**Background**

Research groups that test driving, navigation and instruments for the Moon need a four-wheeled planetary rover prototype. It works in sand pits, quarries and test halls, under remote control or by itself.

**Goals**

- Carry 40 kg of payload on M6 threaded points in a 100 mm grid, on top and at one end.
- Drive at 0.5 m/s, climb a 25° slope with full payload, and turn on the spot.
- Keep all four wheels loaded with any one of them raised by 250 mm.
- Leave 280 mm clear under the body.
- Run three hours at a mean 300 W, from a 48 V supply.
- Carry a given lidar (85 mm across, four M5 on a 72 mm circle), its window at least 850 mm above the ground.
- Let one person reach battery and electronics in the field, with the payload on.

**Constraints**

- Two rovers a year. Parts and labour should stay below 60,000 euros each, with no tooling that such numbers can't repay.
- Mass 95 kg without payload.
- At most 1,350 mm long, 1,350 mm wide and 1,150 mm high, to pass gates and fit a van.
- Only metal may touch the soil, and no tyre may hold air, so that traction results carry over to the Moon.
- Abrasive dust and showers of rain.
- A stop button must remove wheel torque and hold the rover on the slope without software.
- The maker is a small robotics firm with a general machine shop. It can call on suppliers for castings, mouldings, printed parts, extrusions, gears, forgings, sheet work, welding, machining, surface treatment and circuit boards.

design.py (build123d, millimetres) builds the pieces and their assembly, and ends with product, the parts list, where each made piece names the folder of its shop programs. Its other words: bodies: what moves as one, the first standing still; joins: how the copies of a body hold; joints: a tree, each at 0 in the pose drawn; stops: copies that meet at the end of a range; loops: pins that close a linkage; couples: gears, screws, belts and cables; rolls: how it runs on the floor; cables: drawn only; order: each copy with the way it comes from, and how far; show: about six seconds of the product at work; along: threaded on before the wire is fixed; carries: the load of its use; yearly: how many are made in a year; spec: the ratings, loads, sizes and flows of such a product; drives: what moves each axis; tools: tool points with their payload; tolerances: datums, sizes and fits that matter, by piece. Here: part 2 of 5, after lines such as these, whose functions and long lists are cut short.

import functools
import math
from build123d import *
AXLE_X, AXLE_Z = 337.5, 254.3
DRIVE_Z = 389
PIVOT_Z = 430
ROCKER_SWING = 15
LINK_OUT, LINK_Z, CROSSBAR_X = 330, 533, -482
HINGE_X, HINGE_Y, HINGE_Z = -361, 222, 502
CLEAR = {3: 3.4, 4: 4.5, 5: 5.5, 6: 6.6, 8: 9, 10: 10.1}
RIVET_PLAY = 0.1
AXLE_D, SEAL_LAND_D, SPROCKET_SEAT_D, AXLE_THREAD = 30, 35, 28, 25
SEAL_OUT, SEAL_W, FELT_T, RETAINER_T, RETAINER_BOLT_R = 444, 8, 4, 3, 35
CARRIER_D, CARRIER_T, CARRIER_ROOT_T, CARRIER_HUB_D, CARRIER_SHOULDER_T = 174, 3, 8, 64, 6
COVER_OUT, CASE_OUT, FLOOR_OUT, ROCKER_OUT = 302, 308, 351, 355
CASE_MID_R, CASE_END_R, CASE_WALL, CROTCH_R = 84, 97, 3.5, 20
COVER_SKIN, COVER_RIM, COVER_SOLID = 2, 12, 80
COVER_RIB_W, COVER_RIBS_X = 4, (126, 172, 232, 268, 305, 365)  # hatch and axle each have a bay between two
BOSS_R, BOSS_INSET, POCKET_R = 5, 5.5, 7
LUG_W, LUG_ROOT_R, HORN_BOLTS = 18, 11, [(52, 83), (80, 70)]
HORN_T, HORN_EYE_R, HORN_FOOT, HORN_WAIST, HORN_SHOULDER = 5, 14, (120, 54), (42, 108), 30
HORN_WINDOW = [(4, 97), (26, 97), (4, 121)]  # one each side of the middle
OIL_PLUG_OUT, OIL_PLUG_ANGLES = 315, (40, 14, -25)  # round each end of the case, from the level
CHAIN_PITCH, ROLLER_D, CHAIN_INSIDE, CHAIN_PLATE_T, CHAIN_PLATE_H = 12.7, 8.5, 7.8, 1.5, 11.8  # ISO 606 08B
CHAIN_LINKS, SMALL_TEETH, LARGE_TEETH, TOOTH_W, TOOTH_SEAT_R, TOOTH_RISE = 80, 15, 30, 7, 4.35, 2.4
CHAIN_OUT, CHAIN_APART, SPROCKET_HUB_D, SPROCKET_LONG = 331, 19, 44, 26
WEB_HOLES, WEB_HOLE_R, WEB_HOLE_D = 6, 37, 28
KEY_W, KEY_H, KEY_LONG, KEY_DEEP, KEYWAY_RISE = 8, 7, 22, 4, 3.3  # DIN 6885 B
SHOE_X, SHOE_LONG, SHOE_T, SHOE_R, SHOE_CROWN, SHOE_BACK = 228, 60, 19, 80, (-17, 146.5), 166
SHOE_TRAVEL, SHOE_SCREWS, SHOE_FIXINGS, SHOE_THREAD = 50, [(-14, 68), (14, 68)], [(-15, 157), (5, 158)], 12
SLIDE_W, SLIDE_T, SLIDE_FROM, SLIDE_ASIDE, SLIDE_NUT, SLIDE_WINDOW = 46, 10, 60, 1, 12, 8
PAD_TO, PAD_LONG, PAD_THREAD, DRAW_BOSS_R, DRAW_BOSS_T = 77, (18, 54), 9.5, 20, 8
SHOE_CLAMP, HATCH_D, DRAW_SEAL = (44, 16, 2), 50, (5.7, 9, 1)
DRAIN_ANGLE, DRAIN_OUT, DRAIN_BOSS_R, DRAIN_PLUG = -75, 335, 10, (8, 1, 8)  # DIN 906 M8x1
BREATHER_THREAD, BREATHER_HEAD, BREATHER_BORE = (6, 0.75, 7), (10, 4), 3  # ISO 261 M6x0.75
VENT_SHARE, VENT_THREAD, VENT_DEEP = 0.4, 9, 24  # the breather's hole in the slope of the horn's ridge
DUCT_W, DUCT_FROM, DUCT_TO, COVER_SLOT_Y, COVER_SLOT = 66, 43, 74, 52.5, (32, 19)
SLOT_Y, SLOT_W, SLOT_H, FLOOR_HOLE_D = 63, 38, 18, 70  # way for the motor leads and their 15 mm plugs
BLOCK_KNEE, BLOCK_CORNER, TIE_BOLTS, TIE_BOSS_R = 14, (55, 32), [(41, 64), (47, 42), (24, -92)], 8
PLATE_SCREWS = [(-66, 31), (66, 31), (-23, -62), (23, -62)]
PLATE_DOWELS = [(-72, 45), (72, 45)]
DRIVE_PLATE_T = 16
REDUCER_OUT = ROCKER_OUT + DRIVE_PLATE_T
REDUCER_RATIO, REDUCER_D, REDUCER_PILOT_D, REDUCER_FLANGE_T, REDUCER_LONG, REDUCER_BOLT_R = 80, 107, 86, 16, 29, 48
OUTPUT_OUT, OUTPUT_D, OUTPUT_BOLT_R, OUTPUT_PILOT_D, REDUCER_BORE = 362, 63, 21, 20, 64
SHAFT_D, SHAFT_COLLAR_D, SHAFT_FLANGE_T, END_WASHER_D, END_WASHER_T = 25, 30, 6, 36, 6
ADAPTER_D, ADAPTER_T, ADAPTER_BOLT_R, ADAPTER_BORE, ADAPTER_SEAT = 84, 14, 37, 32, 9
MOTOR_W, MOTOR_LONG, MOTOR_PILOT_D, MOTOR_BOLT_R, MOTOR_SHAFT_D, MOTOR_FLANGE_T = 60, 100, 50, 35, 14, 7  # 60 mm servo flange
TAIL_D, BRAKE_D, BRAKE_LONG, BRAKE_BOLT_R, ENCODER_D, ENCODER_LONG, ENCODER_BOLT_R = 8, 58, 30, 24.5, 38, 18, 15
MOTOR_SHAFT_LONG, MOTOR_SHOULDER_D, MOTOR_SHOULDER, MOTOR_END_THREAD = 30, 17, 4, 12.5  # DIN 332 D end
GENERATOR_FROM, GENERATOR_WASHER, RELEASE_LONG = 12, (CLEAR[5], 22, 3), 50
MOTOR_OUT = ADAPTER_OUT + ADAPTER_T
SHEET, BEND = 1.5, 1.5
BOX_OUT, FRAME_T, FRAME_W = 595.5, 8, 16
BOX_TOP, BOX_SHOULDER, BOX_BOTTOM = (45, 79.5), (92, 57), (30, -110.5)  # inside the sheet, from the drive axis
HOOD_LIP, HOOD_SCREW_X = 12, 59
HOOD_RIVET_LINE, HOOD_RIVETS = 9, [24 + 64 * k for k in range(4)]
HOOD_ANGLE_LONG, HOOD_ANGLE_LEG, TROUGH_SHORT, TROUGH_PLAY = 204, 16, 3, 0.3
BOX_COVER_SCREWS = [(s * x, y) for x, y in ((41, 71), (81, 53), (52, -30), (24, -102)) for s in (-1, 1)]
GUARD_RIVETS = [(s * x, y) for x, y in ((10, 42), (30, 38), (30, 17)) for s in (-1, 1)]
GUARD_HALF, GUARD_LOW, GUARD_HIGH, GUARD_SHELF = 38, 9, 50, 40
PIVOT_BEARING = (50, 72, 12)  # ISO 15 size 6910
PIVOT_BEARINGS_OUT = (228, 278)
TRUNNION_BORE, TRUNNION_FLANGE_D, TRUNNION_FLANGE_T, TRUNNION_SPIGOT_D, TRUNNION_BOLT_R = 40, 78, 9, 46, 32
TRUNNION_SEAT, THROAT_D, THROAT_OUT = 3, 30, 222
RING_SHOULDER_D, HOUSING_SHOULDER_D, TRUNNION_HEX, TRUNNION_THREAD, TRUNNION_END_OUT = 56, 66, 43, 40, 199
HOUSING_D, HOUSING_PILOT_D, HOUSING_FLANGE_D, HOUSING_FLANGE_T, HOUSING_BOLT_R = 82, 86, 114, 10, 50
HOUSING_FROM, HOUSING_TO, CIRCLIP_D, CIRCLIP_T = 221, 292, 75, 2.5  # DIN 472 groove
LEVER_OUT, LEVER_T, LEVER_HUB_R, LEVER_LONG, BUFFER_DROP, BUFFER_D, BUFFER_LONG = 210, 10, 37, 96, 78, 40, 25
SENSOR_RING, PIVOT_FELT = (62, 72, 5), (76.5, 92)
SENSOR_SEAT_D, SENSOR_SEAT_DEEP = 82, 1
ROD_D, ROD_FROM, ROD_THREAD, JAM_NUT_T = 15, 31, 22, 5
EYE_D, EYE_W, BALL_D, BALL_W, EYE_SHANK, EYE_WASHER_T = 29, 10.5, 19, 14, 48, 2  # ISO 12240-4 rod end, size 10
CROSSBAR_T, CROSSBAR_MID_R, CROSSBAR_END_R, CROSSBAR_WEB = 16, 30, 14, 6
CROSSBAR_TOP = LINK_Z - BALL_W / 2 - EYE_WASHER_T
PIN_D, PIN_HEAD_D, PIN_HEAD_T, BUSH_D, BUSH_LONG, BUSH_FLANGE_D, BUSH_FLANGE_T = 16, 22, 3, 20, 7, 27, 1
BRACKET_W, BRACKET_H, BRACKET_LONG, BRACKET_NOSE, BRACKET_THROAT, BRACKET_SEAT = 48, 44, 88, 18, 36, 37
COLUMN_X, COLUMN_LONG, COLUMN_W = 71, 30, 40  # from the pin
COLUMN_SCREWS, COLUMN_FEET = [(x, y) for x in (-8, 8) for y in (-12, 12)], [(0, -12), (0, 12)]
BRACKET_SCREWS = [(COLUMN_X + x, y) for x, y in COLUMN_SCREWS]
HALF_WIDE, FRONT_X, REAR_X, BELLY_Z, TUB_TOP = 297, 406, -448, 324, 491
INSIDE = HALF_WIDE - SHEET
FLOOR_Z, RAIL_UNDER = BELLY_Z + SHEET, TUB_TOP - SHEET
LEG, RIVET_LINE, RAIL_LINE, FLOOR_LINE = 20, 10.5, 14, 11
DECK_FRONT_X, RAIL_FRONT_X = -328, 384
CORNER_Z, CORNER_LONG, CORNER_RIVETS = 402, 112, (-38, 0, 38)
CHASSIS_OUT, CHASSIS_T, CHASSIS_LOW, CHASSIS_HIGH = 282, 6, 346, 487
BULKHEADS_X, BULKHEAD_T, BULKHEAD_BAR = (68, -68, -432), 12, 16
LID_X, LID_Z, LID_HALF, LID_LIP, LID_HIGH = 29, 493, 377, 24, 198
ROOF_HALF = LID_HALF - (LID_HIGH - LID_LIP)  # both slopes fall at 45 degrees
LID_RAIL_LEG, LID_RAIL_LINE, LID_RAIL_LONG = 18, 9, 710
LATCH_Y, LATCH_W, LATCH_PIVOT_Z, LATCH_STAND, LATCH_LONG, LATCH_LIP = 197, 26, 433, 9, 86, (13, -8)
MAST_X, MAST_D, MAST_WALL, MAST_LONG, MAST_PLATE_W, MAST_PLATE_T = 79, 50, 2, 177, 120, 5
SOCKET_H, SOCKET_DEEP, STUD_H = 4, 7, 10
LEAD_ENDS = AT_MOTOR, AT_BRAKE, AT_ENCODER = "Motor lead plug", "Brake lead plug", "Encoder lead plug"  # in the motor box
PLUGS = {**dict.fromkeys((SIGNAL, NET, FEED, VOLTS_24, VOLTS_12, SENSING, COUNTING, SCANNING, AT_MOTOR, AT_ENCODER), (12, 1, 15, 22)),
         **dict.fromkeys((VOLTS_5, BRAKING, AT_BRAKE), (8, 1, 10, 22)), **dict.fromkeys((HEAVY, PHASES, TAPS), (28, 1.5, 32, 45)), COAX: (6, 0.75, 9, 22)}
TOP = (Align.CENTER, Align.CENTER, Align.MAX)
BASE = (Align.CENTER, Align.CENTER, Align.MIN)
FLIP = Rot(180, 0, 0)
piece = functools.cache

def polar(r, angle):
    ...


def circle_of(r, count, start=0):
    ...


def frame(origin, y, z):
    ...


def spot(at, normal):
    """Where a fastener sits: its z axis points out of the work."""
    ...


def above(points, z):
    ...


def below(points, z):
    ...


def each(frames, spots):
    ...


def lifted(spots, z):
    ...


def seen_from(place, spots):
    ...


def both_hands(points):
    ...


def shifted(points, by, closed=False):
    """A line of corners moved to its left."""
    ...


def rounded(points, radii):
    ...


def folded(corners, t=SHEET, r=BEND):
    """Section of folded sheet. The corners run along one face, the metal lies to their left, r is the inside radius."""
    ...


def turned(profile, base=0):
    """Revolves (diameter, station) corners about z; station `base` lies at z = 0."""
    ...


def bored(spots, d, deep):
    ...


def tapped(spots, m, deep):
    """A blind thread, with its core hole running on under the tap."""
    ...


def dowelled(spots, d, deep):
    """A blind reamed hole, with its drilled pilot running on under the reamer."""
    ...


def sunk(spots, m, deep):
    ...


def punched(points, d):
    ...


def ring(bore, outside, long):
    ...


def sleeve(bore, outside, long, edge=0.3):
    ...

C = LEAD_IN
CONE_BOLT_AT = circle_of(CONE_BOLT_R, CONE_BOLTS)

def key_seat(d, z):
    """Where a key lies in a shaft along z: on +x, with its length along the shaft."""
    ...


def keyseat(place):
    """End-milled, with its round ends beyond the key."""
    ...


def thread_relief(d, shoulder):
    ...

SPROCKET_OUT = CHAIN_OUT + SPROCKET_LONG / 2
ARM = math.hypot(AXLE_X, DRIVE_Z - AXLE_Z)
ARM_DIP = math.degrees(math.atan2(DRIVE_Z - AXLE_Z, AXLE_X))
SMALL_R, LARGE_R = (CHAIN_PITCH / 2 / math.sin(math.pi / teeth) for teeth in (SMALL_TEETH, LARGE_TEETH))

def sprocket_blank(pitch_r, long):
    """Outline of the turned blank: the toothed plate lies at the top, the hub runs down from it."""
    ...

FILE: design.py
def tooth_outline(teeth, pitch_r):
    """The tooth gap of ISO 606, half way between its narrowest and its widest form; a tooth points along +x."""
    seat_angle = 130 - 90 / teeth
    flank = ROLLER_D * (0.12 * (teeth + 2) + 0.008 * (teeth ** 2 + 180)) / 2
    seat, way = Vector(polar(pitch_r, 180 / teeth)), Vector(polar(-1, 180 / teeth + seat_angle / 2))
    foot, centre = seat + way * TOOTH_SEAT_R, seat + way * (TOOTH_SEAT_R + flank)
    tips = circle_of(centre.X + math.sqrt(flank ** 2 - centre.Y ** 2), teeth)
    roots = circle_of(pitch_r - TOOTH_SEAT_R, teeth, 180 / teeth)
    aside = math.degrees(math.atan2(foot.Y, foot.X))
    feet = [circle_of(foot.length, teeth, start) for start in (aside, 360 / teeth - aside)]
    with BuildSketch() as sketch:
        with BuildLine():
            for tip, a, root, b, next_tip in zip(tips, feet[0], roots, feet[1], tips[1:] + tips[:1]):
                RadiusArc(tip, a, -flank)
                ThreePointArc(a, root, b)
                RadiusArc(b, next_tip, -flank)
        make_face()
    return sketch.sketch


def sprocket(teeth, pitch_r, bore, long, web_holes=()):
    with BuildPart() as part:
        turned([(bore, -long), *sprocket_blank(pitch_r, long), (bore, 0)])
        extrude(tooth_outline(teeth, pitch_r), amount=-long, mode=Mode.INTERSECT)
        Box(bore / 2 + KEYWAY_RISE, KEY_W, long, align=(Align.MIN, Align.CENTER, Align.MAX), mode=Mode.SUBTRACT)
        if web_holes:
            bored(above(web_holes, 0), WEB_HOLE_D, TOOTH_W)
    return part.part


WEB_HOLE_AT = circle_of(WEB_HOLE_R, WEB_HOLES, 30)


@piece
def make_axle_sprocket():
    return sprocket(LARGE_TEETH, LARGE_R, SPROCKET_SEAT_D, SPROCKET_LONG, WEB_HOLE_AT)


@piece
def make_drive_sprocket():
    return sprocket(SMALL_TEETH, SMALL_R, SHAFT_D, SPROCKET_LONG / 2)


OUTPUT_BOLT_AT = circle_of(OUTPUT_BOLT_R, 8, 22.5)
SHAFT_END_OUT, SHAFT_FLANGE_OUT, SHAFT_THREAD = SPROCKET_OUT - SPROCKET_LONG + 0.5, OUTPUT_OUT - SHAFT_FLANGE_T, 16
SHAFT_OUTSIDE = [(SHAFT_D - 1.02, SHAFT_END_OUT), (SHAFT_D - 0.02, SHAFT_END_OUT + C), (SHAFT_D - 0.02, SPROCKET_OUT), (SHAFT_COLLAR_D, SPROCKET_OUT),
                 (SHAFT_COLLAR_D, SHAFT_FLANGE_OUT), (OUTPUT_D - 5, SHAFT_FLANGE_OUT), (OUTPUT_D - 4, SHAFT_FLANGE_OUT + C), (OUTPUT_D - 4, OUTPUT_OUT),
                 (OUTPUT_PILOT_D - 0.03, OUTPUT_OUT), (OUTPUT_PILOT_D - 0.03, OUTPUT_OUT + 3), (OUTPUT_PILOT_D - 1.03, OUTPUT_OUT + 3.5)]


@piece
def make_sprocket_shaft():
    with BuildPart() as part:
        turned([(0, SHAFT_END_OUT), *SHAFT_OUTSIDE, (0, SHAFT_OUTSIDE[-1][1])], OUTPUT_OUT)
        bored(above(OUTPUT_BOLT_AT, 0), CLEAR[6], SHAFT_FLANGE_T)
        tapped([Pos(0, 0, SHAFT_END_OUT - OUTPUT_OUT) * FLIP], 8, SHAFT_THREAD)
        keyseat(key_seat(SHAFT_D, CHAIN_OUT - OUTPUT_OUT))
    return part.part


END_WASHER_OUTSIDE = [(END_WASHER_D - 2 * C, 0), (END_WASHER_D, C), (END_WASHER_D, END_WASHER_T - C), (END_WASHER_D - 2 * C, END_WASHER_T)]


@piece
def make_end_washer():
    with BuildPart() as part:
        turned([(0, 0), *END_WASHER_OUTSIDE, (0, END_WASHER_T)])
        sunk([Pos(0, 0, END_WASHER_T)], 8, END_WASHER_T)
    return part.part


SHOE_SCREW_Y, SLIDE_BACK = SHOE_SCREWS[0][1], -SLIDE_ASIDE - SLIDE_T
SLIDE_MOUTH = spot((0, SLIDE_FROM, SLIDE_BACK + SLIDE_T / 2), (0, -1, 0))


@piece
def make_tension_shoe():
    """Presses the upper run into the loop; drawn backed off, as the chain goes on. Its travel takes up 15.5 mm: a new chain's slack, and 1.4% of wear."""
    with BuildPart() as part:
        with BuildSketch(Plane.XY.offset(-SLIDE_ASIDE)) as outline:
            with Locations((SHOE_CROWN[0], SHOE_CROWN[1] + SHOE_R)):
                Circle(SHOE_R)
            with Locations((0, SHOE_BACK)):
                Rectangle(SHOE_LONG, SHOE_R, align=(Align.CENTER, Align.MAX), mode=Mode.INTERSECT)
            fillet(outline.vertices().filter_by(lambda v: abs(v.X) > SHOE_LONG / 2 - 0.1), 2)
        extrude(amount=SHOE_T)
        tapped(below(SHOE_FIXINGS, -SLIDE_ASIDE), 4, SHOE_THREAD)
    return part.part


@piece
def make_shoe_slide():
    """Runs beside the chain and backs the shoe. Its draw screw holds the chain's 2.2 kN, and two screws clamp it, metal on metal, to its pad."""
    with BuildPart() as part:
        with BuildSketch(Plane.XY.offset(SLIDE_BACK)) as outline:
            with Locations((0, SLIDE_FROM)):
                Rectangle(SLIDE_W, SHOE_BACK + SLIDE_T - SLIDE_FROM, align=(Align.CENTER, Align.MIN))
            fillet(outline.vertices(), 3)
            with Locations(*[(x, y + SHOE_TRAVEL / 2) for x, y in SHOE_SCREWS]):
                SlotCenterToCenter(SHOE_TRAVEL, CLEAR[6], rotation=90, mode=Mode.SUBTRACT)
            with Locations((0, SLIDE_FROM + SLIDE_NUT + SHOE_TRAVEL / 2 + 1)):
                SlotOverall(SHOE_TRAVEL + 2, SLIDE_WINDOW, rotation=90, mode=Mode.SUBTRACT)
        extrude(amount=SLIDE_T + SHOE_T)
        with Locations((0, SHOE_BACK, -SLIDE_ASIDE)):
            Box(SLIDE_W, SHOE_BACK, SHOE_T, align=(Align.CENTER, Align.MAX, Align.MIN), mode=Mode.SUBTRACT)
        bored(below(SHOE_FIXINGS, SLIDE_BACK), CLEAR[4], SLIDE_T)
        bored([SLIDE_MOUTH], 5, SLIDE_NUT + SLIDE_WINDOW / 2)
    return part.part


@piece
def make_shoe_clamp():
    """Bridges the slide's slots under both screws."""
    long, wide, thick = SHOE_CLAMP
    with BuildPart() as part:
        with BuildSketch():
            RectangleRounded(long, wide, 3)
            punched([(x, 0) for x, _ in SHOE_SCREWS], CLEAR[6])
        extrude(amount=thick)
    return part.part


# ================================================================ rocker (origin on the drive axis, y up, z outward)
ENDS = (1, -1)
TAPER = math.degrees(math.asin((CASE_END_R - CASE_MID_R) / ARM))
ARMS = [Rot(0, 0, -ARM_DIP), Rot(0, 0, 180 + ARM_DIP)]
AXLE_SEATS = [arm * Pos(ARM, 0) for arm in ARMS]
SHOE_SEATS = [Rot(0, 0, -end * (ARM_DIP + TAPER)) * Pos(end * SHOE_X, -CASE_MID_R) for end in ENDS]
SHOE_MIDDLES = [seat * Pos(0, SHOE_SCREW_Y) for seat in SHOE_SEATS]
PADS_OUT = (CHAIN_OUT - SLIDE_ASIDE, CHAIN_OUT - SLIDE_BACK)  # each slide runs in the plane of the other arm's chain
PADS = [seat * Pos(0, 0, z - ROCKER_OUT) for seat, z in zip(SHOE_SEATS, PADS_OUT)]
DRAW_SPOTS = each(PADS, [spot((0, 0, -SLIDE_T / 2), (0, -1, 0))])
OIL_SPOTS = [spot((end * (AXLE_X + x), AXLE_Z - DRIVE_Z + y, OIL_PLUG_OUT - ROCKER_OUT), (end * x, y, 0))
             for end in ENDS for x, y in (polar(CASE_END_R, angle) for angle in OIL_PLUG_ANGLES)]
CASE_DEEP, CASE_FLOOR = ROCKER_OUT - CASE_OUT, ROCKER_OUT - FLOOR_OUT
LUG_FROM = LINK_OUT - LUG_W / 2 - ROCKER_OUT
HORN_BOLT_AT = both_hands(HORN_BOLTS)
RIDGE_SLOPE = [(HORN_BOLTS[1][0] + 9, HORN_BOLTS[1][1] + 5), (HORN_BOLTS[0][0] - 7, HORN_BOLTS[0][1] + 11)]
HORN_PIN_Y = LINK_Z - DRIVE_Z
PIVOT_Y = PIVOT_Z - DRIVE_Z
TRUNNION_BOLT_AT = circle_of(TRUNNION_BOLT_R, 8, 22.5)


def on_flank(side, share, inset):
    """A point along the upper (1) or lower (-1) flank of the +x arm."""
    angle = side * (90 + TAPER) - ARM_DIP
    a, b = Vector(polar(CASE_MID_R - inset, angle)), Vector(AXLE_X, AXLE_Z - DRIVE_Z) + Vector(polar(CASE_END_R - inset, angle))
    return tuple(a + (b - a) * share)[:2]


def on_end(angle, inset):
    x, y = polar(CASE_END_R - inset, angle - ARM_DIP)
    return AXLE_X + x, AXLE_Z - DRIVE_Z + y


def on_ridge(share):
    """A seat up the slope of the horn's ridge, midway between the cheeks."""
    low, high = (Vector(*corner, LUG_FROM + LUG_W / 2) for corner in RIDGE_SLOPE)
    return spot(low + (high - low) * share, (high - low).rotate(Axis.Z, -90))


COVER_SCREWS = both_hands([on_flank(1, s, BOSS_INSET) for s in (0.26, 0.5, 0.75)] + [on_end(a, BOSS_INSET) for a in (75, 25, -25, DRAIN_ANGLE)]
                          + [on_flank(-1, s, BOSS_INSET) for s in (0.75, 0.45)])
TIE_BOLT_AT = both_hands(TIE_BOLTS)
DRAIN_DEEP = BOSS_INSET + BOSS_R
DRAIN_SPOTS = [spot((*at, DRAIN_OUT - ROCKER_OUT), way) for at, way in zip(both_hands([on_end(DRAIN_ANGLE, 0)]), both_hands([polar(1, DRAIN_ANGLE - ARM_DIP)]))]
VENT_SPOTS = [on_ridge(VENT_SHARE)]
COVER_DOWELS = both_hands([on_flank(-1, 0.31, BOSS_INSET)])
COVER_THREAD, DOWEL_DEEP = 8, 8


def rocker_outline(inset=0):
    with BuildSketch() as sketch:
        Circle(CASE_MID_R - inset)
        for end in ENDS:
            with Locations((end * AXLE_X, AXLE_Z - DRIVE_Z)):
                Circle(CASE_END_R - inset)
            Polygon(*[(end * x, y) for x, y in (on_flank(1, 0, inset), on_flank(1, 1, inset), on_flank(-1, 1, inset), on_flank(-1, 0, inset))], align=None)
        fillet(sketch.vertices().filter_by_position(Axis.X, -1, 1).sort_by(Axis.Y)[0], CROTCH_R + inset)
    return sketch.sketch


def pivot_block():
    """Solid metal behind the trunnion, above the chains; it runs into the case's upper wall, and the duct passes through it."""
    half, (x0, y0), (x1, y1) = BLOCK_CORNER[0], on_flank(1, 0, CASE_WALL), on_flank(1, 0.13, CASE_WALL)
    side = [(BLOCK_KNEE, DUCT_FROM - CASE_WALL), BLOCK_CORNER, (half, y0 + (half - x0) * (y1 - y0) / (x1 - x0)), (x1, y1), (x1, CASE_MID_R)]
    radii = [POCKET_R, TIE_BOSS_R, POCKET_R, 0, 0]
    return rounded(both_hands(side), radii + radii[::-1])


def case_pocket():
    wide = [*[((seat * Pos(0, DRAW_BOSS_T - DRAW_BOSS_R)).position, DRAW_BOSS_R) for seat in SHOE_SEATS], *[(Vector(at), TIE_BOSS_R) for at in both_hands(TIE_BOLTS[-1:])],
            *[(Vector(at), DRAIN_BOSS_R) for at in both_hands([on_end(DRAIN_ANGLE, DRAIN_DEEP - DRAIN_BOSS_R)])]]
    bosses = wide + [(Vector(at), BOSS_R) for at in COVER_SCREWS + COVER_DOWELS if all((Vector(at) - centre).length > r for centre, r in wide)]
    with BuildSketch() as sketch:
        add(rocker_outline(CASE_WALL))
        for at, r in bosses:
            punched([at], 2 * r)
        SlotCenterPoint((0, TIE_BOLTS[-1][1]), TIE_BOLTS[-1], 2 * TIE_BOSS_R, mode=Mode.SUBTRACT)
        wall = rocker_outline(CASE_WALL).wire()
        fillet([v for v in sketch.vertices() if min((Vector(v) - at).length - r for at, r in bosses) < 0.01 and wall.distance_to(v) < 0.01], POCKET_R)
        add(pivot_block(), mode=Mode.SUBTRACT)
        with Locations((0, (DUCT_FROM + DUCT_TO) / 2)):
            RectangleRounded(DUCT_W, DUCT_TO - DUCT_FROM, POCKET_R)
    return sketch.sketch


def horn_ridge():
    x1, y1 = HORN_BOLTS[1]
    with BuildSketch() as sketch:
        add(rocker_outline())
        add(rounded(both_hands([(x1 + 16, y1 - 26), *RIDGE_SLOPE]), [0, 6, 6, 6, 6, 0]))
        fillet([sketch.vertices().sort_by_distance((end * (x1 + 14), y1 - 18, 0))[0] for end in ENDS], LUG_ROOT_R)
    return sketch.sketch


@piece
def make_chain_case():
    """A duct takes the motor leads across it, walled off from chains and oil. The screws in its floor lie flush.
    Each end holds 0.3 l of oil up to its lowest side plug, and has a drain at the bottom. The shoe screws' holes are blind.
    The chain room breathes from its highest corner, through the horn's ridge."""
    vent, fine, _ = BREATHER_THREAD
    with BuildPart() as part:
        extrude(rocker_outline(), amount=-CASE_DEEP)
        with BuildSketch(Plane.XY.offset(LUG_FROM)):
            add(horn_ridge())
        extrude(amount=LUG_W)
        with BuildSketch(Plane.XY.offset(-CASE_FLOOR)):
            add(case_pocket())
        extrude(amount=-CASE_DEEP, mode=Mode.SUBTRACT)
        for pad, long, pad_out in zip(PADS, PAD_LONG, PADS_OUT):
            with BuildSketch(pad):
                with Locations((0, PAD_TO - long / 2)):
                    RectangleRounded(SLIDE_W, long, 4)
            extrude(amount=FLOOR_OUT - pad_out)
        with BuildSketch():
            Circle(FLOOR_HOLE_D / 2)
            with Locations((0, SLOT_Y)):
                SlotOverall(SLOT_W, SLOT_H)
            with Locations(*AXLE_SEATS):
                Circle(CARRIER_HUB_D / 2)
        extrude(amount=-CASE_FLOOR, mode=Mode.SUBTRACT)
        sunk(each(AXLE_SEATS, below(CONE_BOLT_AT, -CASE_FLOOR)) + below(PLATE_SCREWS, -CASE_FLOOR), 5, CASE_FLOOR)
        bored(above(PLATE_DOWELS, 0), 6, CASE_FLOOR)
        tapped(each(PADS, below(SHOE_SCREWS, 0)), 6, PAD_THREAD)
        bored(DRAW_SPOTS, CLEAR[5], DRAW_BOSS_T + 1)
        bored(OIL_SPOTS, 4, CASE_WALL + 1)
        bored(DRAIN_SPOTS, DRAIN_PLUG[0], DRAIN_DEEP + 1)
        bored(VENT_SPOTS, vent, VENT_THREAD)
        bored(VENT_SPOTS, vent - fine, VENT_DEEP)
        bored(above(TIE_BOLT_AT, 0), CLEAR[6], CASE_DEEP)
        bored(above(HORN_BOLT_AT, LUG_FROM + LUG_W), CLEAR[6], LUG_W)
        tapped(below(COVER_SCREWS, -CASE_DEEP), 4, COVER_THREAD)
        dowelled(below(COVER_DOWELS, -CASE_DEEP), 4, DOWEL_DEEP)
    return part.part


@piece
def make_drain_plug():
    """Lies flush, out of the way of stones. Its taper is not drawn"""
    d, pitch, long = DRAIN_PLUG
    with BuildPart() as part:
        turned([(0, -long), (d - pitch, -long), (d, pitch / 2 - long), (d, 0), (0, 0)])
        with BuildSketch():
            RegularPolygon(d / 4, 6, major_radius=False)
        extrude(amount=-long / 2, mode=Mode.SUBTRACT)
    return part.part


@piece
def make_breather():
    """Sits between the horn's cheeks, out of the way of stones. Its membrane and the slits in its cap are not drawn"""
    (d, pitch, long), (flats, high) = BREATHER_THREAD, BREATHER_HEAD
    with BuildPart() as part:
        turned([(BREATHER_BORE, -long), (d - pitch, -long), (d, pitch / 2 - long), (d, 0), (BREATHER_BORE, 0)])
        with BuildSketch():
            RegularPolygon(flats / 2, 6, major_radius=False)
        extrude(amount=high)
    return part.part


@piece
def make_draw_seal():
    """Once the slide is clamped, the draw screw is tightened onto it."""
    return ring(*DRAW_SEAL)


COVER_T = CASE_OUT - COVER_OUT


@piece
def make_case_cover():
    """Full thickness round the trunnion, along the rim and in the ribs, between which the skin spans 56 mm at most; laid on the case with liquid gasket.
    Six tie bolts clamp it through the case to the drive plate with 8 kN each, four of them close beside the trunnion's flange.
    Side load and a skid turn together add 0.2 kN to the worst, and ease the gasket by 0.02 mm; the small screws only seal the rim.
    The trunnion's bore opens only into the duct. Its hatches lie below the belly."""
    with BuildPart() as part:
        extrude(rocker_outline(), amount=COVER_T)
        with BuildSketch(Plane.XY.offset(COVER_T)) as pockets:
            add(rocker_outline(COVER_RIM))
            Rectangle(2 * COVER_SOLID, 4 * CASE_END_R, mode=Mode.SUBTRACT)
            with Locations(*both_hands([(x, 0) for x in COVER_RIBS_X])):
                Rectangle(COVER_RIB_W, 2 * ARM, mode=Mode.SUBTRACT)
            fillet(pockets.vertices(), POCKET_R)
        extrude(amount=COVER_SKIN - COVER_T, mode=Mode.SUBTRACT)
        bored([Pos(0, PIVOT_Y) * FLIP], TRUNNION_SPIGOT_D, TRUNNION_SEAT)
        with BuildSketch():
            with Locations((0, COVER_SLOT_Y)):
                SlotOverall(*COVER_SLOT)
        extrude(amount=COVER_T, mode=Mode.SUBTRACT)
        sunk(each([Pos(0, PIVOT_Y)], above(TRUNNION_BOLT_AT, COVER_T)), 6, COVER_T)
        sunk(below(COVER_SCREWS, 0), 4, COVER_T)
        sunk(below(TIE_BOLT_AT, 0), 6, COVER_T)
        bored(above(COVER_DOWELS, COVER_T), 4, COVER_T)
        bored(lifted(SHOE_MIDDLES, COVER_SKIN), HATCH_D, COVER_SKIN)
    return part.part


@piece
def make_hatch_plug():
    """Comes out to set the chain's shoe with the rocker in place."""
    with BuildPart() as part:
        turned([(0, 2), (HATCH_D + 6, 2), (HATCH_D + 6, 0), (HATCH_D, 0), (HATCH_D, -COVER_SKIN), (HATCH_D + 1.5, -COVER_SKIN), (HATCH_D, -COVER_SKIN - 2),
                (HATCH_D - 6, -COVER_SKIN - 2), (HATCH_D - 6, 0), (0, 0)])
    return part.part


@piece
def make_horn_cheek():
    """Its flanks clear the link's jam nut to 18 degrees of swing."""
    shoulder = polar(HORN_EYE_R, HORN_SHOULDER)
    flank = [(HORN_FOOT[0], 30), HORN_FOOT, HORN_WAIST, (shoulder[0], HORN_PIN_Y + shoulder[1])]
    with BuildPart() as part:
        with BuildSketch():
            add(rounded(both_hands(flank), [0, 2, 60, 0, 0, 60, 2, 0]))
            with Locations((0, HORN_PIN_Y)):
                Circle(HORN_EYE_R)
            add(rocker_outline(-0.6), mode=Mode.SUBTRACT)
            for end in ENDS:
                add(rounded([(end * x, y) for x, y in HORN_WINDOW], 3), mode=Mode.SUBTRACT)
            punched([(0, HORN_PIN_Y)], CLEAR[10])
        extrude(amount=HORN_T)
        sunk(above(HORN_BOLT_AT, HORN_T), 6, HORN_T)
    return part.part


# ---------------------------------------------------------------- drive unit
REDUCER_BOLT_AT = circle_of(REDUCER_BOLT_R, 8, 22.5)
ADAPTER_BOLT_AT = circle_of(ADAPTER_BOLT_R, 4, -20)  # a driver passes beside the motor and its lead
MOTOR_BOLT_AT = circle_of(MOTOR_BOLT_R, 4, 45)
BRAKE_BOLT_AT = circle_of(BRAKE_BOLT_R, 3, 30)
ENCODER_BOLT_AT = circle_of(ENCODER_BOLT_R, 2)
BOX_CORNERS = both_hands([BOX_BOTTOM, BOX_SHOULDER, BOX_TOP])
EDGE_THREAD = 8


def on_box(a, b, share):
    """A screw spot on the box's inner outline, between two of its corners."""
    a, b = Vector(a), Vector(b)
    return spot(a + (b - a) * share, (b - a).cross(Vector(0, 0, 1)))


HOOD_SHARE = (HOOD_SCREW_X - BOX_TOP[0]) / (BOX_SHOULDER[0] - BOX_TOP[0])
HOOD_SPOTS = [on_box(*BOX_CORNERS[1:3], 1 - HOOD_SHARE), on_box(*BOX_CORNERS[2:4], 0.5), on_box(*BOX_CORNERS[3:5], HOOD_SHARE)]
TROUGH_SPOTS = [*[on_box(*BOX_CORNERS[0:2], s) for s in (0.25, 0.75)], *[on_box(*BOX_CORNERS[4:6], s) for s in (0.25, 0.75)], on_box(BOX_CORNERS[5], BOX_CORNERS[0], 0.5)]
BOX_LONG = BOX_OUT - ROCKER_OUT
BOX_ROWS = [Pos(0, 0, DRIVE_PLATE_T / 2), Pos(0, 0, BOX_LONG - FRAME_T / 2)]


@piece
def make_drive_plate():
    with BuildPart() as part:
        with BuildSketch():
            add(rounded(BOX_CORNERS, 4))
            Circle(REDUCER_PILOT_D / 2, mode=Mode.SUBTRACT)
            with Locations((0, SLOT_Y)):
                SlotOverall(SLOT_W, SLOT_H, mode=Mode.SUBTRACT)
            punched(PLATE_SCREWS, 5)
            punched(PLATE_DOWELS + TIE_BOLT_AT, 6)
            punched(REDUCER_BOLT_AT, 5)
        extrude(amount=DRIVE_PLATE_T)
        chamfer([e for e in part.edges().group_by(Axis.Z)[-1].filter_by(GeomType.CIRCLE) if e.radius > 40], C)
        tapped(each(BOX_ROWS[:1], HOOD_SPOTS + TROUGH_SPOTS), 4, EDGE_THREAD)
    return part.part


@piece
def make_reducer_housing():
    with BuildPart() as part:
        turned([(REDUCER_BORE, -8), (REDUCER_PILOT_D - 1.04, -8), (REDUCER_PILOT_D - 0.04, -7.5), (REDUCER_PILOT_D - 0.04, 0), (REDUCER_D, 0), (REDUCER_D, REDUCER_FLANGE_T),
                (ADAPTER_D, REDUCER_FLANGE_T), (ADAPTER_D, REDUCER_LONG), (REDUCER_BORE, REDUCER_LONG),
                (REDUCER_BORE, 0), (REDUCER_BORE + 10, 0), (REDUCER_BORE + 10, -5), (REDUCER_BORE, -5)])
        bored(above(REDUCER_BOLT_AT, REDUCER_FLANGE_T), CLEAR[5], REDUCER_FLANGE_T)
        bored(above(ADAPTER_BOLT_AT, REDUCER_LONG), 4, 10)
    return part.part


@piece
def make_flexspline():
    """With the output flange, which turns in the unit's cross roller bearing."""
    face = OUTPUT_OUT - REDUCER_OUT
    with BuildPart() as part:
        turned([(0, face + 4), (OUTPUT_PILOT_D, face + 4), (OUTPUT_PILOT_D, face), (OUTPUT_D + 0.8, face), (OUTPUT_D + 0.8, -4.9), (REDUCER_BORE + 9.8, -4.9),
                (REDUCER_BORE + 9.8, -0.1), (OUTPUT_D + 0.8, -0.1), (OUTPUT_D + 0.8, 24), (OUTPUT_D - 2, 24), (OUTPUT_D - 2, 5), (0, 5)])
        bored(below(OUTPUT_BOLT_AT, face), 6, 12)
    return part.part


@piece
def make_wave_generator():
    """Keyed to the motor's shaft, and clamped against its shoulder by the end screw, which sets its depth in the teeth."""
    shoulder = MOTOR_OUT - MOTOR_SHOULDER - REDUCER_OUT
    with BuildPart() as part:
        turned([(MOTOR_SHAFT_D, GENERATOR_FROM), (OUTPUT_D - 2.2, GENERATOR_FROM), (OUTPUT_D - 2.2, 24), (26, 24), (26, shoulder), (MOTOR_SHAFT_D, shoulder)])
        Box(MOTOR_SHAFT_D / 2 + 2.3, 5, shoulder, align=(Align.MIN, Align.CENTER, Align.MIN), mode=Mode.SUBTRACT)
    return part.part


@piece
def make_generator_washer():
    return ring(*GENERATOR_WASHER)


ADAPTER_OUTSIDE = [(REDUCER_BORE - 1.04, -3), (REDUCER_BORE - 0.04, C - 3), (REDUCER_BORE - 0.04, 0), (ADAPTER_D, 0), (ADAPTER_D, ADAPTER_T - C), (ADAPTER_D - 2 * C, ADAPTER_T)]
ADAPTER_INSIDE = [(MOTOR_PILOT_D + 2 * C, ADAPTER_T), (MOTOR_PILOT_D, ADAPTER_T - C), (MOTOR_PILOT_D, ADAPTER_T - 4), (ADAPTER_BORE, ADAPTER_T - 4), (ADAPTER_BORE, -3)]
MOTOR_THREAD = 10.5


@piece
def make_motor_adapter():
    with BuildPart() as part:
        turned(ADAPTER_OUTSIDE + ADAPTER_INSIDE)
        bored(above(ADAPTER_BOLT_AT, ADAPTER_T), CLEAR[4], ADAPTER_T)
        bored(above(ADAPTER_BOLT_AT, ADAPTER_T), 8, ADAPTER_T - ADAPTER_SEAT)
        tapped(above(MOTOR_BOLT_AT, ADAPTER_T), 5, MOTOR_THREAD)
    return part.part


MOTOR_LEAD, BRAKE_LEAD, ENCODER_LEAD = (Pos(*at) * FLIP for at in ((0, 42, 76), (-16, 38, 15), (13, 40, 5)))  # their sockets face the chain case
MOTOR_END = Pos(0, 0, -MOTOR_SHAFT_LONG) * FLIP


def lead_socket(mouth, kind, long):
    thread, _, shell, _ = PLUGS[kind]
    (x, y, z), wide = mouth.position, shell + 1
    with Locations((x, y + wide / 2, z)):
        Box(wide, y - 8 + wide / 2, long, align=(Align.CENTER, Align.MAX, Align.MIN))
    bored([mouth], thread, SOCKET_DEEP)


@piece
def make_motor_stator():
    with BuildPart() as part:
        with BuildSketch():
            RectangleRounded(MOTOR_W, MOTOR_W, 4)
        extrude(amount=MOTOR_LONG)
        Cylinder(MOTOR_PILOT_D / 2 - 0.02, 3, align=TOP)
        lead_socket(MOTOR_LEAD, AT_MOTOR, 18)
        bored(above(MOTOR_BOLT_AT, MOTOR_LONG), 13, MOTOR_LONG - MOTOR_FLANGE_T)
        bored(above(MOTOR_BOLT_AT, MOTOR_FLANGE_T), CLEAR[5], MOTOR_FLANGE_T)
        bored([Pos(0, 0, MOTOR_LONG)], MOTOR_SHAFT_D + 0.1, MOTOR_LONG + 3)
        bored([Pos(0, 0, 20)], MOTOR_SHOULDER_D + 0.1, 23)
        bored([Pos(0, 0, 82)], 34.6, 64)
        bored(above(BRAKE_BOLT_AT, MOTOR_LONG), 4, 8)
    return part.part

@piece
def make_motor_rotor():
    tail = MOTOR_LONG + BRAKE_LONG + ENCODER_LONG - 5
    with BuildPart() as part:
        turned([(0, -MOTOR_SHAFT_LONG), (MOTOR_SHAFT_D - 1, -MOTOR_SHAFT_LONG), (MOTOR_SHAFT_D, C - MOTOR_SHAFT_LONG), (MOTOR_SHAFT_D, -MOTOR_SHOULDER),
                (MOTOR_SHOULDER_D, -MOTOR_SHOULDER), (MOTOR_SHOULDER_D, 18.1), (34, 18.1), (34, 81.9), (MOTOR_SHAFT_D, 81.9),
                (MOTOR_SHAFT_D, MOTOR_LONG), (TAIL_D, MOTOR_LONG), (TAIL_D, tail), (0, tail)])
        with Locations((0, 0, -27)):
            Box(MOTOR_SHAFT_D / 2 + 2, 5, 18, align=(Align.MIN, Align.CENTER, Align.MIN))
        with Locations((TAIL_D / 2 - 0.5, 0, MOTOR_LONG)):
            Box(1, TAIL_D, tail, align=(Align.MIN, Align.CENTER, Align.MIN), mode=Mode.SUBTRACT)
        bored([MOTOR_END], 5, MOTOR_END_THREAD)
    return part.part


def tail_disc(d, low, high):
    """A disc on the flat of the motor's rear shaft."""
    with BuildPart() as part:
        with BuildSketch(Plane.XY.offset(low)):
            Circle(d / 2)
            Circle(TAIL_D / 2, mode=Mode.SUBTRACT)
            with Locations((TAIL_D / 2, 0)):
                Rectangle(1, TAIL_D)
        extrude(amount=high - low)
    return part.part


@piece
def make_brake_body():
    """With the box cover off, its lever latches it open, and the rover can be pushed without power. The lever is drawn as part of it"""
    with BuildPart() as part:
        Cylinder(BRAKE_D / 2, BRAKE_LONG, align=BASE)
        lead_socket(BRAKE_LEAD, AT_BRAKE, 14)
        with Locations((0, 1 - BRAKE_D / 2, BRAKE_LONG / 2)):
            Box(12, RELEASE_LONG, 6, align=(Align.CENTER, Align.MAX, Align.CENTER))
        bored([Pos(0, 0, BRAKE_LONG)], TAIL_D + 2, BRAKE_LONG)
        bored([Pos(0, 0, 10.1)], 40.2, 6.2)
        bored(above(BRAKE_BOLT_AT, BRAKE_LONG), CLEAR[4], BRAKE_LONG)
        bored(above(ENCODER_BOLT_AT, BRAKE_LONG), 3, 8)
    return part.part


@piece
def make_brake_disc():
    return tail_disc(40, 4, 10)


@piece
def make_encoder_body():
    with BuildPart() as part:
        Cylinder(ENCODER_D / 2, ENCODER_LONG, align=BASE)
        lead_socket(ENCODER_LEAD, AT_ENCODER, 12)
        bored([Pos(0, 0, ENCODER_LONG - 3)], TAIL_D + 1, ENCODER_LONG)
        bored([Pos(0, 0, 11.1)], 22.2, 6.2)
        bored(above(ENCODER_BOLT_AT, ENCODER_LONG), CLEAR[3], ENCODER_LONG)
    return part.part


@piece
def make_encoder_disc():
    return tail_disc(22, 5, 11)


# ---------------------------------------------------------------- motor box
def shoulder_at(outside):
    """Where the hood's slope meets the box's flank, when that is moved so far outward."""
    side = shifted([BOX_SHOULDER, BOX_BOTTOM], outside)
    return tuple(Axis((*side[0], 0), Vector(side[1]) - Vector(side[0])).intersect(Axis((*BOX_TOP, 0), Vector(BOX_SHOULDER) - Vector(BOX_TOP))))[:2]


HOOD_SLOPE, TROUGH_FLANK = Vector(BOX_TOP) - Vector(BOX_SHOULDER), (Vector(BOX_SHOULDER) - Vector(BOX_BOTTOM)).normalized()
HOOD_RIVET_SHARE = HOOD_RIVET_LINE / HOOD_SLOPE.length
HOOD_SEAMS = [Pos(0, 0, z) * seam for seam in (on_box(*BOX_CORNERS[1:3], HOOD_RIVET_SHARE), on_box(*BOX_CORNERS[3:5], 1 - HOOD_RIVET_SHARE)) for z in HOOD_RIVETS]
HOOD_CORNER = shoulder_at(-TROUGH_PLAY)
HOOD_ANGLES = [frame((end * HOOD_CORNER[0], HOOD_CORNER[1], (HOOD_RIVETS[0] + HOOD_RIVETS[-1]) / 2), (end * HOOD_SLOPE.X, HOOD_SLOPE.Y, 0),
                     (-end * HOOD_SLOPE.Y, HOOD_SLOPE.X, 0)) for end in ENDS]


def down_flank(point, long):
    return tuple(Vector(point) - TROUGH_FLANK * long)[:2]


def box_sheet(corners, spots, rivets=()):
    with BuildPart() as part:
        extrude(folded(corners), amount=BOX_LONG, dir=(0, 0, 1))
        bored(each(BOX_ROWS, lifted(spots, SHEET)), CLEAR[4], SHEET)
        if rivets:
            bored(lifted(rivets, SHEET), 3 + RIVET_PLAY, SHEET)
    return part.part


@piece
def make_box_trough():
    return box_sheet(both_hands([down_flank(BOX_SHOULDER, TROUGH_SHORT), BOX_BOTTOM]), TROUGH_SPOTS)


@piece
def make_box_hood():
    """Its lips lap over the trough."""
    shoulder = shoulder_at(SHEET + TROUGH_PLAY)
    return box_sheet(both_hands([down_flank(shoulder, HOOD_LIP), shoulder, BOX_TOP])[::-1], HOOD_SPOTS, HOOD_SEAMS)


@piece
def make_hood_angle():
    """With the hood's lip it makes a groove for the trough's edge."""
    with BuildPart() as part:
        with BuildSketch(Plane.YZ):
            add(folded([polar(HOOD_LIP, 180 - TROUGH_FLANK.get_angle(HOOD_SLOPE)), (0, 0), (HOOD_ANGLE_LEG, 0)]))
        extrude(amount=HOOD_ANGLE_LONG / 2, both=True)
        bored(seen_from(HOOD_ANGLES[0], HOOD_SEAMS), 3 + RIVET_PLAY, SHEET)
    return part.part


@piece
def make_end_frame():
    with BuildPart() as part:
        with BuildSketch():
            add(rounded(BOX_CORNERS, 4))
            add(rounded(shifted(BOX_CORNERS, FRAME_W, closed=True), 8), mode=Mode.SUBTRACT)
            punched(BOX_COVER_SCREWS, 4)
        extrude(amount=FRAME_T / 2, both=True)
        tapped(HOOD_SPOTS + TROUGH_SPOTS, 4, EDGE_THREAD)
    return part.part


@piece
def make_box_cover():
    with BuildPart() as part:
        with BuildSketch():
            add(rounded(shifted(BOX_CORNERS, -SHEET - 0.5, closed=True), 4))
            punched(BOX_COVER_SCREWS, CLEAR[4])
            punched(GUARD_RIVETS, 3 + RIVET_PLAY)
        extrude(amount=SHEET)
    return part.part


@piece
def make_lead_guard():
    """A shelf over the encoder, which keeps what falls into the box off its lead."""
    with BuildPart() as part:
        with BuildSketch(Plane.YZ):
            add(folded([(GUARD_HIGH + SHEET, -GUARD_SHELF), (GUARD_HIGH + SHEET, 0), (GUARD_LOW, 0)]))
        extrude(amount=GUARD_HALF, both=True)
        bored(above(GUARD_RIVETS, 0), 3 + RIVET_PLAY, SHEET)
    return part.part


# ================================================================ rocker pivot (z outward)
TRUNNION_FLANGE_OUT, SPIGOT_OUT = COVER_OUT - TRUNNION_FLANGE_T, COVER_OUT + TRUNNION_SEAT - 0.5
PIVOT_SHOULDER_OUT = PIVOT_BEARINGS_OUT[1] + PIVOT_BEARING[2]
JOURNAL_D, HOUSING_SEAT_D = PIVOT_BEARING[0] - 0.01, PIVOT_BEARING[1] - 0.02  # the rocker slides out by hand; the bearings stay in the housing
HEX_FROM, HEX_TO = LEVER_OUT + 1, LEVER_OUT + LEVER_T + 1
TRUNNION_OUTSIDE = [(TRUNNION_THREAD - 2, TRUNNION_END_OUT), (TRUNNION_THREAD, TRUNNION_END_OUT + 1), (TRUNNION_THREAD, HEX_FROM),
                    (PIVOT_BEARING[0] - 1.5, HEX_FROM), (PIVOT_BEARING[0] - 1.5, HEX_TO), (JOURNAL_D, HEX_TO + 2), (JOURNAL_D, PIVOT_SHOULDER_OUT),
                    (RING_SHOULDER_D, PIVOT_SHOULDER_OUT), (RING_SHOULDER_D, TRUNNION_FLANGE_OUT), (TRUNNION_FLANGE_D - 2 * C, TRUNNION_FLANGE_OUT),
                    (TRUNNION_FLANGE_D, TRUNNION_FLANGE_OUT + C), (TRUNNION_FLANGE_D, COVER_OUT), (TRUNNION_SPIGOT_D - 0.04, COVER_OUT),
                    (TRUNNION_SPIGOT_D - 0.04, SPIGOT_OUT - C), (TRUNNION_SPIGOT_D - 1.04, SPIGOT_OUT)]
TRUNNION_INSIDE = [(THROAT_D + 2, TRUNNION_END_OUT), (THROAT_D, TRUNNION_END_OUT + 1), (THROAT_D, THROAT_OUT), (TRUNNION_BORE, THROAT_OUT + 10),
                   (TRUNNION_BORE, SPIGOT_OUT - 1), (TRUNNION_BORE + 2, SPIGOT_OUT)]
HOUSING_BOLT_AT = circle_of(HOUSING_BOLT_R, 6)
HOUSING_FLANGE_OUT = CHASSIS_OUT - HOUSING_FLANGE_T
HOUSING_OUTSIDE = [(HOUSING_D - 2 * C, HOUSING_FROM), (HOUSING_D, HOUSING_FROM + C), (HOUSING_D, HOUSING_FLANGE_OUT), (HOUSING_FLANGE_D - 2 * C, HOUSING_FLANGE_OUT),
                   (HOUSING_FLANGE_D, HOUSING_FLANGE_OUT + C), (HOUSING_FLANGE_D, CHASSIS_OUT), (HOUSING_PILOT_D - 0.05, CHASSIS_OUT),
                   (HOUSING_PILOT_D - 0.05, HOUSING_TO - 1), (HOUSING_PILOT_D - 2.05, HOUSING_TO)]
HOUSING_INSIDE = [(HOUSING_SEAT_D + 2 * C, HOUSING_FROM), (HOUSING_SEAT_D, HOUSING_FROM + 1), (HOUSING_SEAT_D, PIVOT_SHOULDER_OUT),
                  (HOUSING_SHOULDER_D, PIVOT_SHOULDER_OUT), (HOUSING_SHOULDER_D, HOUSING_TO)]
CIRCLIP_OUT, CIRCLIP_GROOVE = PIVOT_BEARINGS_OUT[0] - CIRCLIP_T, CIRCLIP_T + 0.15
BETWEEN_BEARINGS = PIVOT_BEARINGS_OUT[1] - PIVOT_BEARINGS_OUT[0] - PIVOT_BEARING[2]
INNER_SPACER = (PIVOT_BEARING[0] + 0.2, RING_SHOULDER_D, BETWEEN_BEARINGS)
OUTER_SPACER = (HOUSING_SHOULDER_D, PIVOT_BEARING[1] - 0.2, BETWEEN_BEARINGS)
LEVER_SPACER = (PIVOT_BEARING[0] + 0.2, RING_SHOULDER_D, PIVOT_BEARINGS_OUT[0] - LEVER_OUT - LEVER_T)
SENSOR_SPIGOT_D, SENSOR_SEAT_OUT = SENSOR_RING[0] - 0.05, LEVER_OUT + SENSOR_SEAT_DEEP


@piece
def make_trunnion():
    with BuildPart() as part:
        turned(TRUNNION_OUTSIDE + TRUNNION_INSIDE[::-1], COVER_OUT)
        thread_relief(TRUNNION_THREAD, HEX_FROM - COVER_OUT)
        with BuildSketch(Plane.XY.offset(HEX_FROM - COVER_OUT)):
            Circle(PIVOT_BEARING[0])
            RegularPolygon(TRUNNION_HEX / 2 - 0.05, 6, major_radius=False, mode=Mode.SUBTRACT)
        extrude(amount=HEX_TO - HEX_FROM, mode=Mode.SUBTRACT)
        bored(above(TRUNNION_BOLT_AT, 0), 6, TRUNNION_FLANGE_T)
    return part.part


@piece
def make_pivot_housing():
    with BuildPart() as part:
        turned(HOUSING_OUTSIDE + HOUSING_INSIDE[::-1], CHASSIS_OUT)
        bored([Pos(0, 0, PIVOT_BEARINGS_OUT[0] - CHASSIS_OUT)], CIRCLIP_D, CIRCLIP_GROOVE)
        bored(above(HOUSING_BOLT_AT, 0), CLEAR[6], HOUSING_FLANGE_T)
    return part.part


@piece
def make_pivot_felt():
    """Wipes the trunnion's flange, and shuts the tub's hole round it. Drawn as cut."""
    return ring(*PIVOT_FELT, FELT_T)


@piece
def make_circlip():
    with BuildPart() as part:
        with BuildSketch():
            Circle(CIRCLIP_D / 2)
            with Locations((1, 0)):
                Circle(HOUSING_SHOULDER_D / 2, mode=Mode.SUBTRACT)
            with Locations((CIRCLIP_D / 2, 0)):
                Rectangle(16, 16, mode=Mode.SUBTRACT)
        extrude(amount=CIRCLIP_T)
    return part.part


@piece
def make_inner_spacer():
    return sleeve(*INNER_SPACER)


@piece
def make_outer_spacer():
    return sleeve(*OUTER_SPACER)


@piece
def make_lever_spacer():
    return sleeve(*LEVER_SPACER)


@piece
def make_stop_lever():
    """Each flank stands upright, square on its buffer, at the end of the swing. A spigot centres the angle sensor's ring."""
    x, y = polar(LEVER_HUB_R, -ROCKER_SWING)
    tip = x - (LEVER_LONG + y) * math.tan(math.radians(ROCKER_SWING))
    with BuildPart() as part:
        with BuildSketch():
            Circle(LEVER_HUB_R)
            add(rounded(both_hands([(tip, -LEVER_LONG), (x, y)]), [5, 0, 0, 5]))
            RegularPolygon(TRUNNION_HEX / 2, 6, major_radius=False, mode=Mode.SUBTRACT)
        extrude(amount=LEVER_T)
        add(ring(SENSOR_SPIGOT_D, SENSOR_SEAT_D, SENSOR_SEAT_DEEP), mode=Mode.SUBTRACT)
    return part.part


@piece
def make_buffer():
    """Its steel face spreads the lever's 2.9 kN to 2.3 MPa; it then gives 1.7 mm, or 1.3 degrees of swing."""
    with BuildPart() as part:
        turned([(0, -10), (8, -10), (8, 0), (BUFFER_D, 0), (BUFFER_D, BUFFER_LONG - C), (BUFFER_D - 2 * C, BUFFER_LONG), (0, BUFFER_LONG)])
    return part.part


BAY_HALF = BULKHEADS_X[0] - BULKHEAD_T / 2
SENSOR_OUT, SENSOR_HOLES = SENSOR_SEAT_OUT - SENSOR_RING[2] / 2 - 1.5, (-8, 8)


@piece
def make_sensor_ring():
    return ring(*SENSOR_RING)


@piece
def make_sensor_head():
    """z from the bulkhead toward the ring, y up."""
    with BuildPart() as part:
        Box(7, 24, BAY_HALF - SENSOR_RING[1] / 2 - 0.5, align=BASE)
        bored(below([(0, y) for y in SENSOR_HOLES], 0), 3, 9)
    return part.part


# ================================================================ differential
ROD_LONG = -CROSSBAR_X - 2 * ROD_FROM
BRACKET_SLOT = (CROSSBAR_TOP - CROSSBAR_T - BUSH_FLANGE_T - TUB_TOP - 0.1, CROSSBAR_TOP + BUSH_FLANGE_T - TUB_TOP + 0.1)
PIN_SHOULDER = -BRACKET_H  # the nut seats on it, and cannot draw the fork shut
PIN_OUTSIDE = [(8, PIN_SHOULDER - 16), (10, PIN_SHOULDER - 15), (10, PIN_SHOULDER), (PIN_D - 1.04, PIN_SHOULDER), (PIN_D - 0.04, PIN_SHOULDER + C), (PIN_D - 0.04, 0),
               (PIN_HEAD_D, 0), (PIN_HEAD_D, PIN_HEAD_T - C), (PIN_HEAD_D - 2 * C, PIN_HEAD_T)]
PIN_FLATS = 19
ROD_MOUTHS = [Pos(0, 0, ROD_LONG / 2), FLIP * Pos(0, 0, ROD_LONG / 2)]


@piece
def make_link_rod():
    """Right-hand threads at both ends, so the body is levelled by half turns of a rod end"""
    with BuildPart() as part:
        Cylinder(ROD_D / 2, ROD_LONG)
        tapped(ROD_MOUTHS, 10, ROD_THREAD)
    return part.part


@piece
def make_rod_end():
    """z through the eye, the shank along +x."""
    with BuildPart() as part:
        Cylinder(EYE_D / 2, EYE_W)
        with BuildSketch(Plane.YZ):
            Circle(5)
        extrude(amount=EYE_SHANK)
        Sphere(BALL_D / 2 + 0.05, mode=Mode.SUBTRACT)
    return part.part


@piece
def make_rod_end_ball():
    with BuildPart() as part:
        Sphere(BALL_D / 2)
        Box(BALL_D + 1, BALL_D + 1, BALL_W, mode=Mode.INTERSECT)
        Cylinder(5.01, BALL_W, mode=Mode.SUBTRACT)
    return part.part


CROSSBAR_POCKET = (36, 20, LINK_OUT - 30, 9)  # from y and half width there, to y and half width there


@piece
def make_crossbar():
    lean = math.degrees(math.asin((CROSSBAR_MID_R - CROSSBAR_END_R) / LINK_OUT))
    (x0, y0), (x1, y1) = polar(CROSSBAR_MID_R, lean), polar(CROSSBAR_END_R, lean)
    near, wide, far, narrow = CROSSBAR_POCKET
    with BuildPart() as part:
        with BuildSketch():
            Circle(CROSSBAR_MID_R)
            for side in ENDS:
                Polygon(*both_hands([(x0, side * y0), (x1, side * (LINK_OUT + y1))]), align=None)
                with Locations((0, side * LINK_OUT)):
                    Circle(CROSSBAR_END_R)
            punched([(0, 0)], BUSH_D)
            punched([(0, side * LINK_OUT) for side in ENDS], CLEAR[10])
        extrude(amount=CROSSBAR_T)
        with BuildSketch():
            for side in ENDS:
                add(rounded(both_hands([(wide, side * near), (narrow, side * far)]), 7))
        extrude(amount=CROSSBAR_T - CROSSBAR_WEB, mode=Mode.SUBTRACT)
    return part.part


BUSH_OUTSIDE = [(BUSH_D - 0.94, -BUSH_LONG), (BUSH_D + 0.06, C - BUSH_LONG), (BUSH_D + 0.06, 0), (BUSH_FLANGE_D, 0), (BUSH_FLANGE_D, BUSH_FLANGE_T)]
BUSH_INSIDE = [(PIN_D + 0.06, -BUSH_LONG), (PIN_D + 0.06, BUSH_FLANGE_T)]  # closes by about 0.04 when pressed in


@piece
def make_bush():
    with BuildPart() as part:
        turned(BUSH_OUTSIDE + BUSH_INSIDE[::-1])
    return part.part


COLUMN_HIGH, COLUMN_THREAD, FOOT_THREAD = RAIL_UNDER - FLOOR_Z, 13, 12


@piece
def make_bracket_column():
    """Stands between floor and deck, and takes the 170 N m with which both links at 2 kN tip the bracket."""
    with BuildPart() as part:
        Box(COLUMN_LONG, COLUMN_W, COLUMN_HIGH, align=BASE)
        tapped(above(COLUMN_SCREWS, COLUMN_HIGH), 6, COLUMN_THREAD)
        tapped(below(COLUMN_FEET, 0), 5, FOOT_THREAD)
    return part.part


@piece
def make_crossbar_bracket():
    with BuildPart() as part:
        with BuildSketch() as outline:
            with Locations(((BRACKET_LONG - BRACKET_NOSE) / 2, 0)):
                Rectangle(BRACKET_LONG + BRACKET_NOSE, BRACKET_W)
            fillet(outline.vertices().group_by(Axis.X)[0], 16)
            fillet(outline.vertices().group_by(Axis.X)[-1], 4)
            punched([(0, 0)], PIN_D)
            punched(BRACKET_SCREWS, CLEAR[6])
        extrude(amount=BRACKET_H)
        with Locations((BRACKET_THROAT, 0, BRACKET_SLOT[0])):
            Box(BRACKET_LONG, BRACKET_W, BRACKET_SLOT[1] - BRACKET_SLOT[0], align=(Align.MAX, Align.CENTER, Align.MIN), mode=Mode.SUBTRACT)
        bored(above(BRACKET_SCREWS, BRACKET_H), 11, BRACKET_H - BRACKET_SEAT)
    return part.part


@piece
def make_crossbar_pin():
    with BuildPart() as part:
        turned([(0, PIN_OUTSIDE[0][1]), *PIN_OUTSIDE, (0, PIN_HEAD_T)])
        thread_relief(10, PIN_SHOULDER)
        with Locations(*[(0, side * (PIN_FLATS / 2 + 2), 0) for side in ENDS]):
            Box(PIN_HEAD_D, 4, PIN_HEAD_T, align=BASE, mode=Mode.SUBTRACT)
    return part.part


# ================================================================ frames of the body
NEAR = Location(Plane.XZ)
SIDES = [NEAR, Rot(0, 0, 180) * NEAR]  # x along the side, y up, z outward
HANDS = (-1, 1)  # the sign of y on the near and on the far side
PIVOTS = [side * Pos(0, PIVOT_Z) for side in SIDES]
LID = Pos(LID_X, 0, LID_Z)
ROOF_Z = LID_Z + LID_HIGH
TUB_X, TUB_LONG = (FRONT_X + REAR_X) / 2, FRONT_X - REAR_X
FLOOR_AT = Pos(TUB_X, 0, BELLY_Z)
DECK_AT = Pos((REAR_X + SHEET + DECK_FRONT_X) / 2, 0, TUB_TOP) * FLIP
FRONT_AT = frame((FRONT_X - SHEET, 0, 0), (0, 0, 1), (1, 0, 0))
REAR_AT = frame((REAR_X + SHEET, 0, 0), (0, 0, 1), (-1, 0, 0))
CROSSBAR_AT = Pos(CROSSBAR_X, 0, TUB_TOP)
COLUMN_AT = Pos(CROSSBAR_X + COLUMN_X, 0, FLOOR_Z)
MAST_AT = Pos(MAST_X, 0, ROOF_Z)
ROOF_AT = Pos(0, 0, LID_HIGH)
SLOPES = [frame((end * (LID_HALF + ROOF_HALF) / 2, 0, (LID_LIP + LID_HIGH) / 2), (0, 1, 0), (end, 0, 1)) for end in ENDS]
LATCHES = [Pos(FRONT_X + LATCH_STAND, hand * LATCH_Y, LATCH_PIVOT_Z) for hand in HANDS]
HINGES = [Pos(HINGE_X, hand * HINGE_Y, HINGE_Z) for hand in HANDS]


def walls(inner, thick):
    """Both places of a flat piece that lies along the sides, its inner face `inner` out."""
    return [NEAR * Pos(0, 0, inner), NEAR * Pos(0, 0, -inner - thick)]


def on_side(hand, points, out=HALF_WIDE):
    return [spot((x, hand * out, z), (0, hand, 0)) for x, z in points]


def on_wall(x, points):
    return [spot((x, y, z), (math.copysign(1, x), 0, 0)) for y, z in points]


class Angle:
    """A folded angle. Its outer corner runs along x, its legs along +y and +z; each leg can have a row of rivets."""

    def __init__(self, long, places, on_y=(), on_z=(), leg_z=LEG, line_z=RIVET_LINE):
        self.long, self.places, self.leg_z, self.line_z = long, places, leg_z, line_z
        self.holes = [spot((x, RIVET_LINE, 0), (0, 0, -1)) for x in on_y] + self.row(on_z)
        self.rivets = each(places, lifted(self.holes, SHEET))

    def row(self, stations):
        return [spot((x, 0, self.line_z), (0, -1, 0)) for x in stations]

    def shape(self, *more):
        with BuildPart() as part:
            with BuildSketch(Plane.YZ):
                add(folded([(0, self.leg_z), (0, 0), (LEG, 0)]))
            extrude(amount=self.long / 2, both=True)
            for spots, d in ((self.holes, 3 + RIVET_PLAY), *more):
                bored(spots, d, SHEET)
        return part.part


LID_RAIL = dict(leg_z=LID_RAIL_LEG, line_z=LID_RAIL_LINE)
CORNER = Angle(CORNER_LONG, [frame((x - end * SHEET, hand * INSIDE, CORNER_Z), (0, -hand, 0), (-end, 0, 0)) for x, end in ((FRONT_X, 1), (REAR_X, -1)) for hand in HANDS],
               CORNER_RIVETS, CORNER_RIVETS)
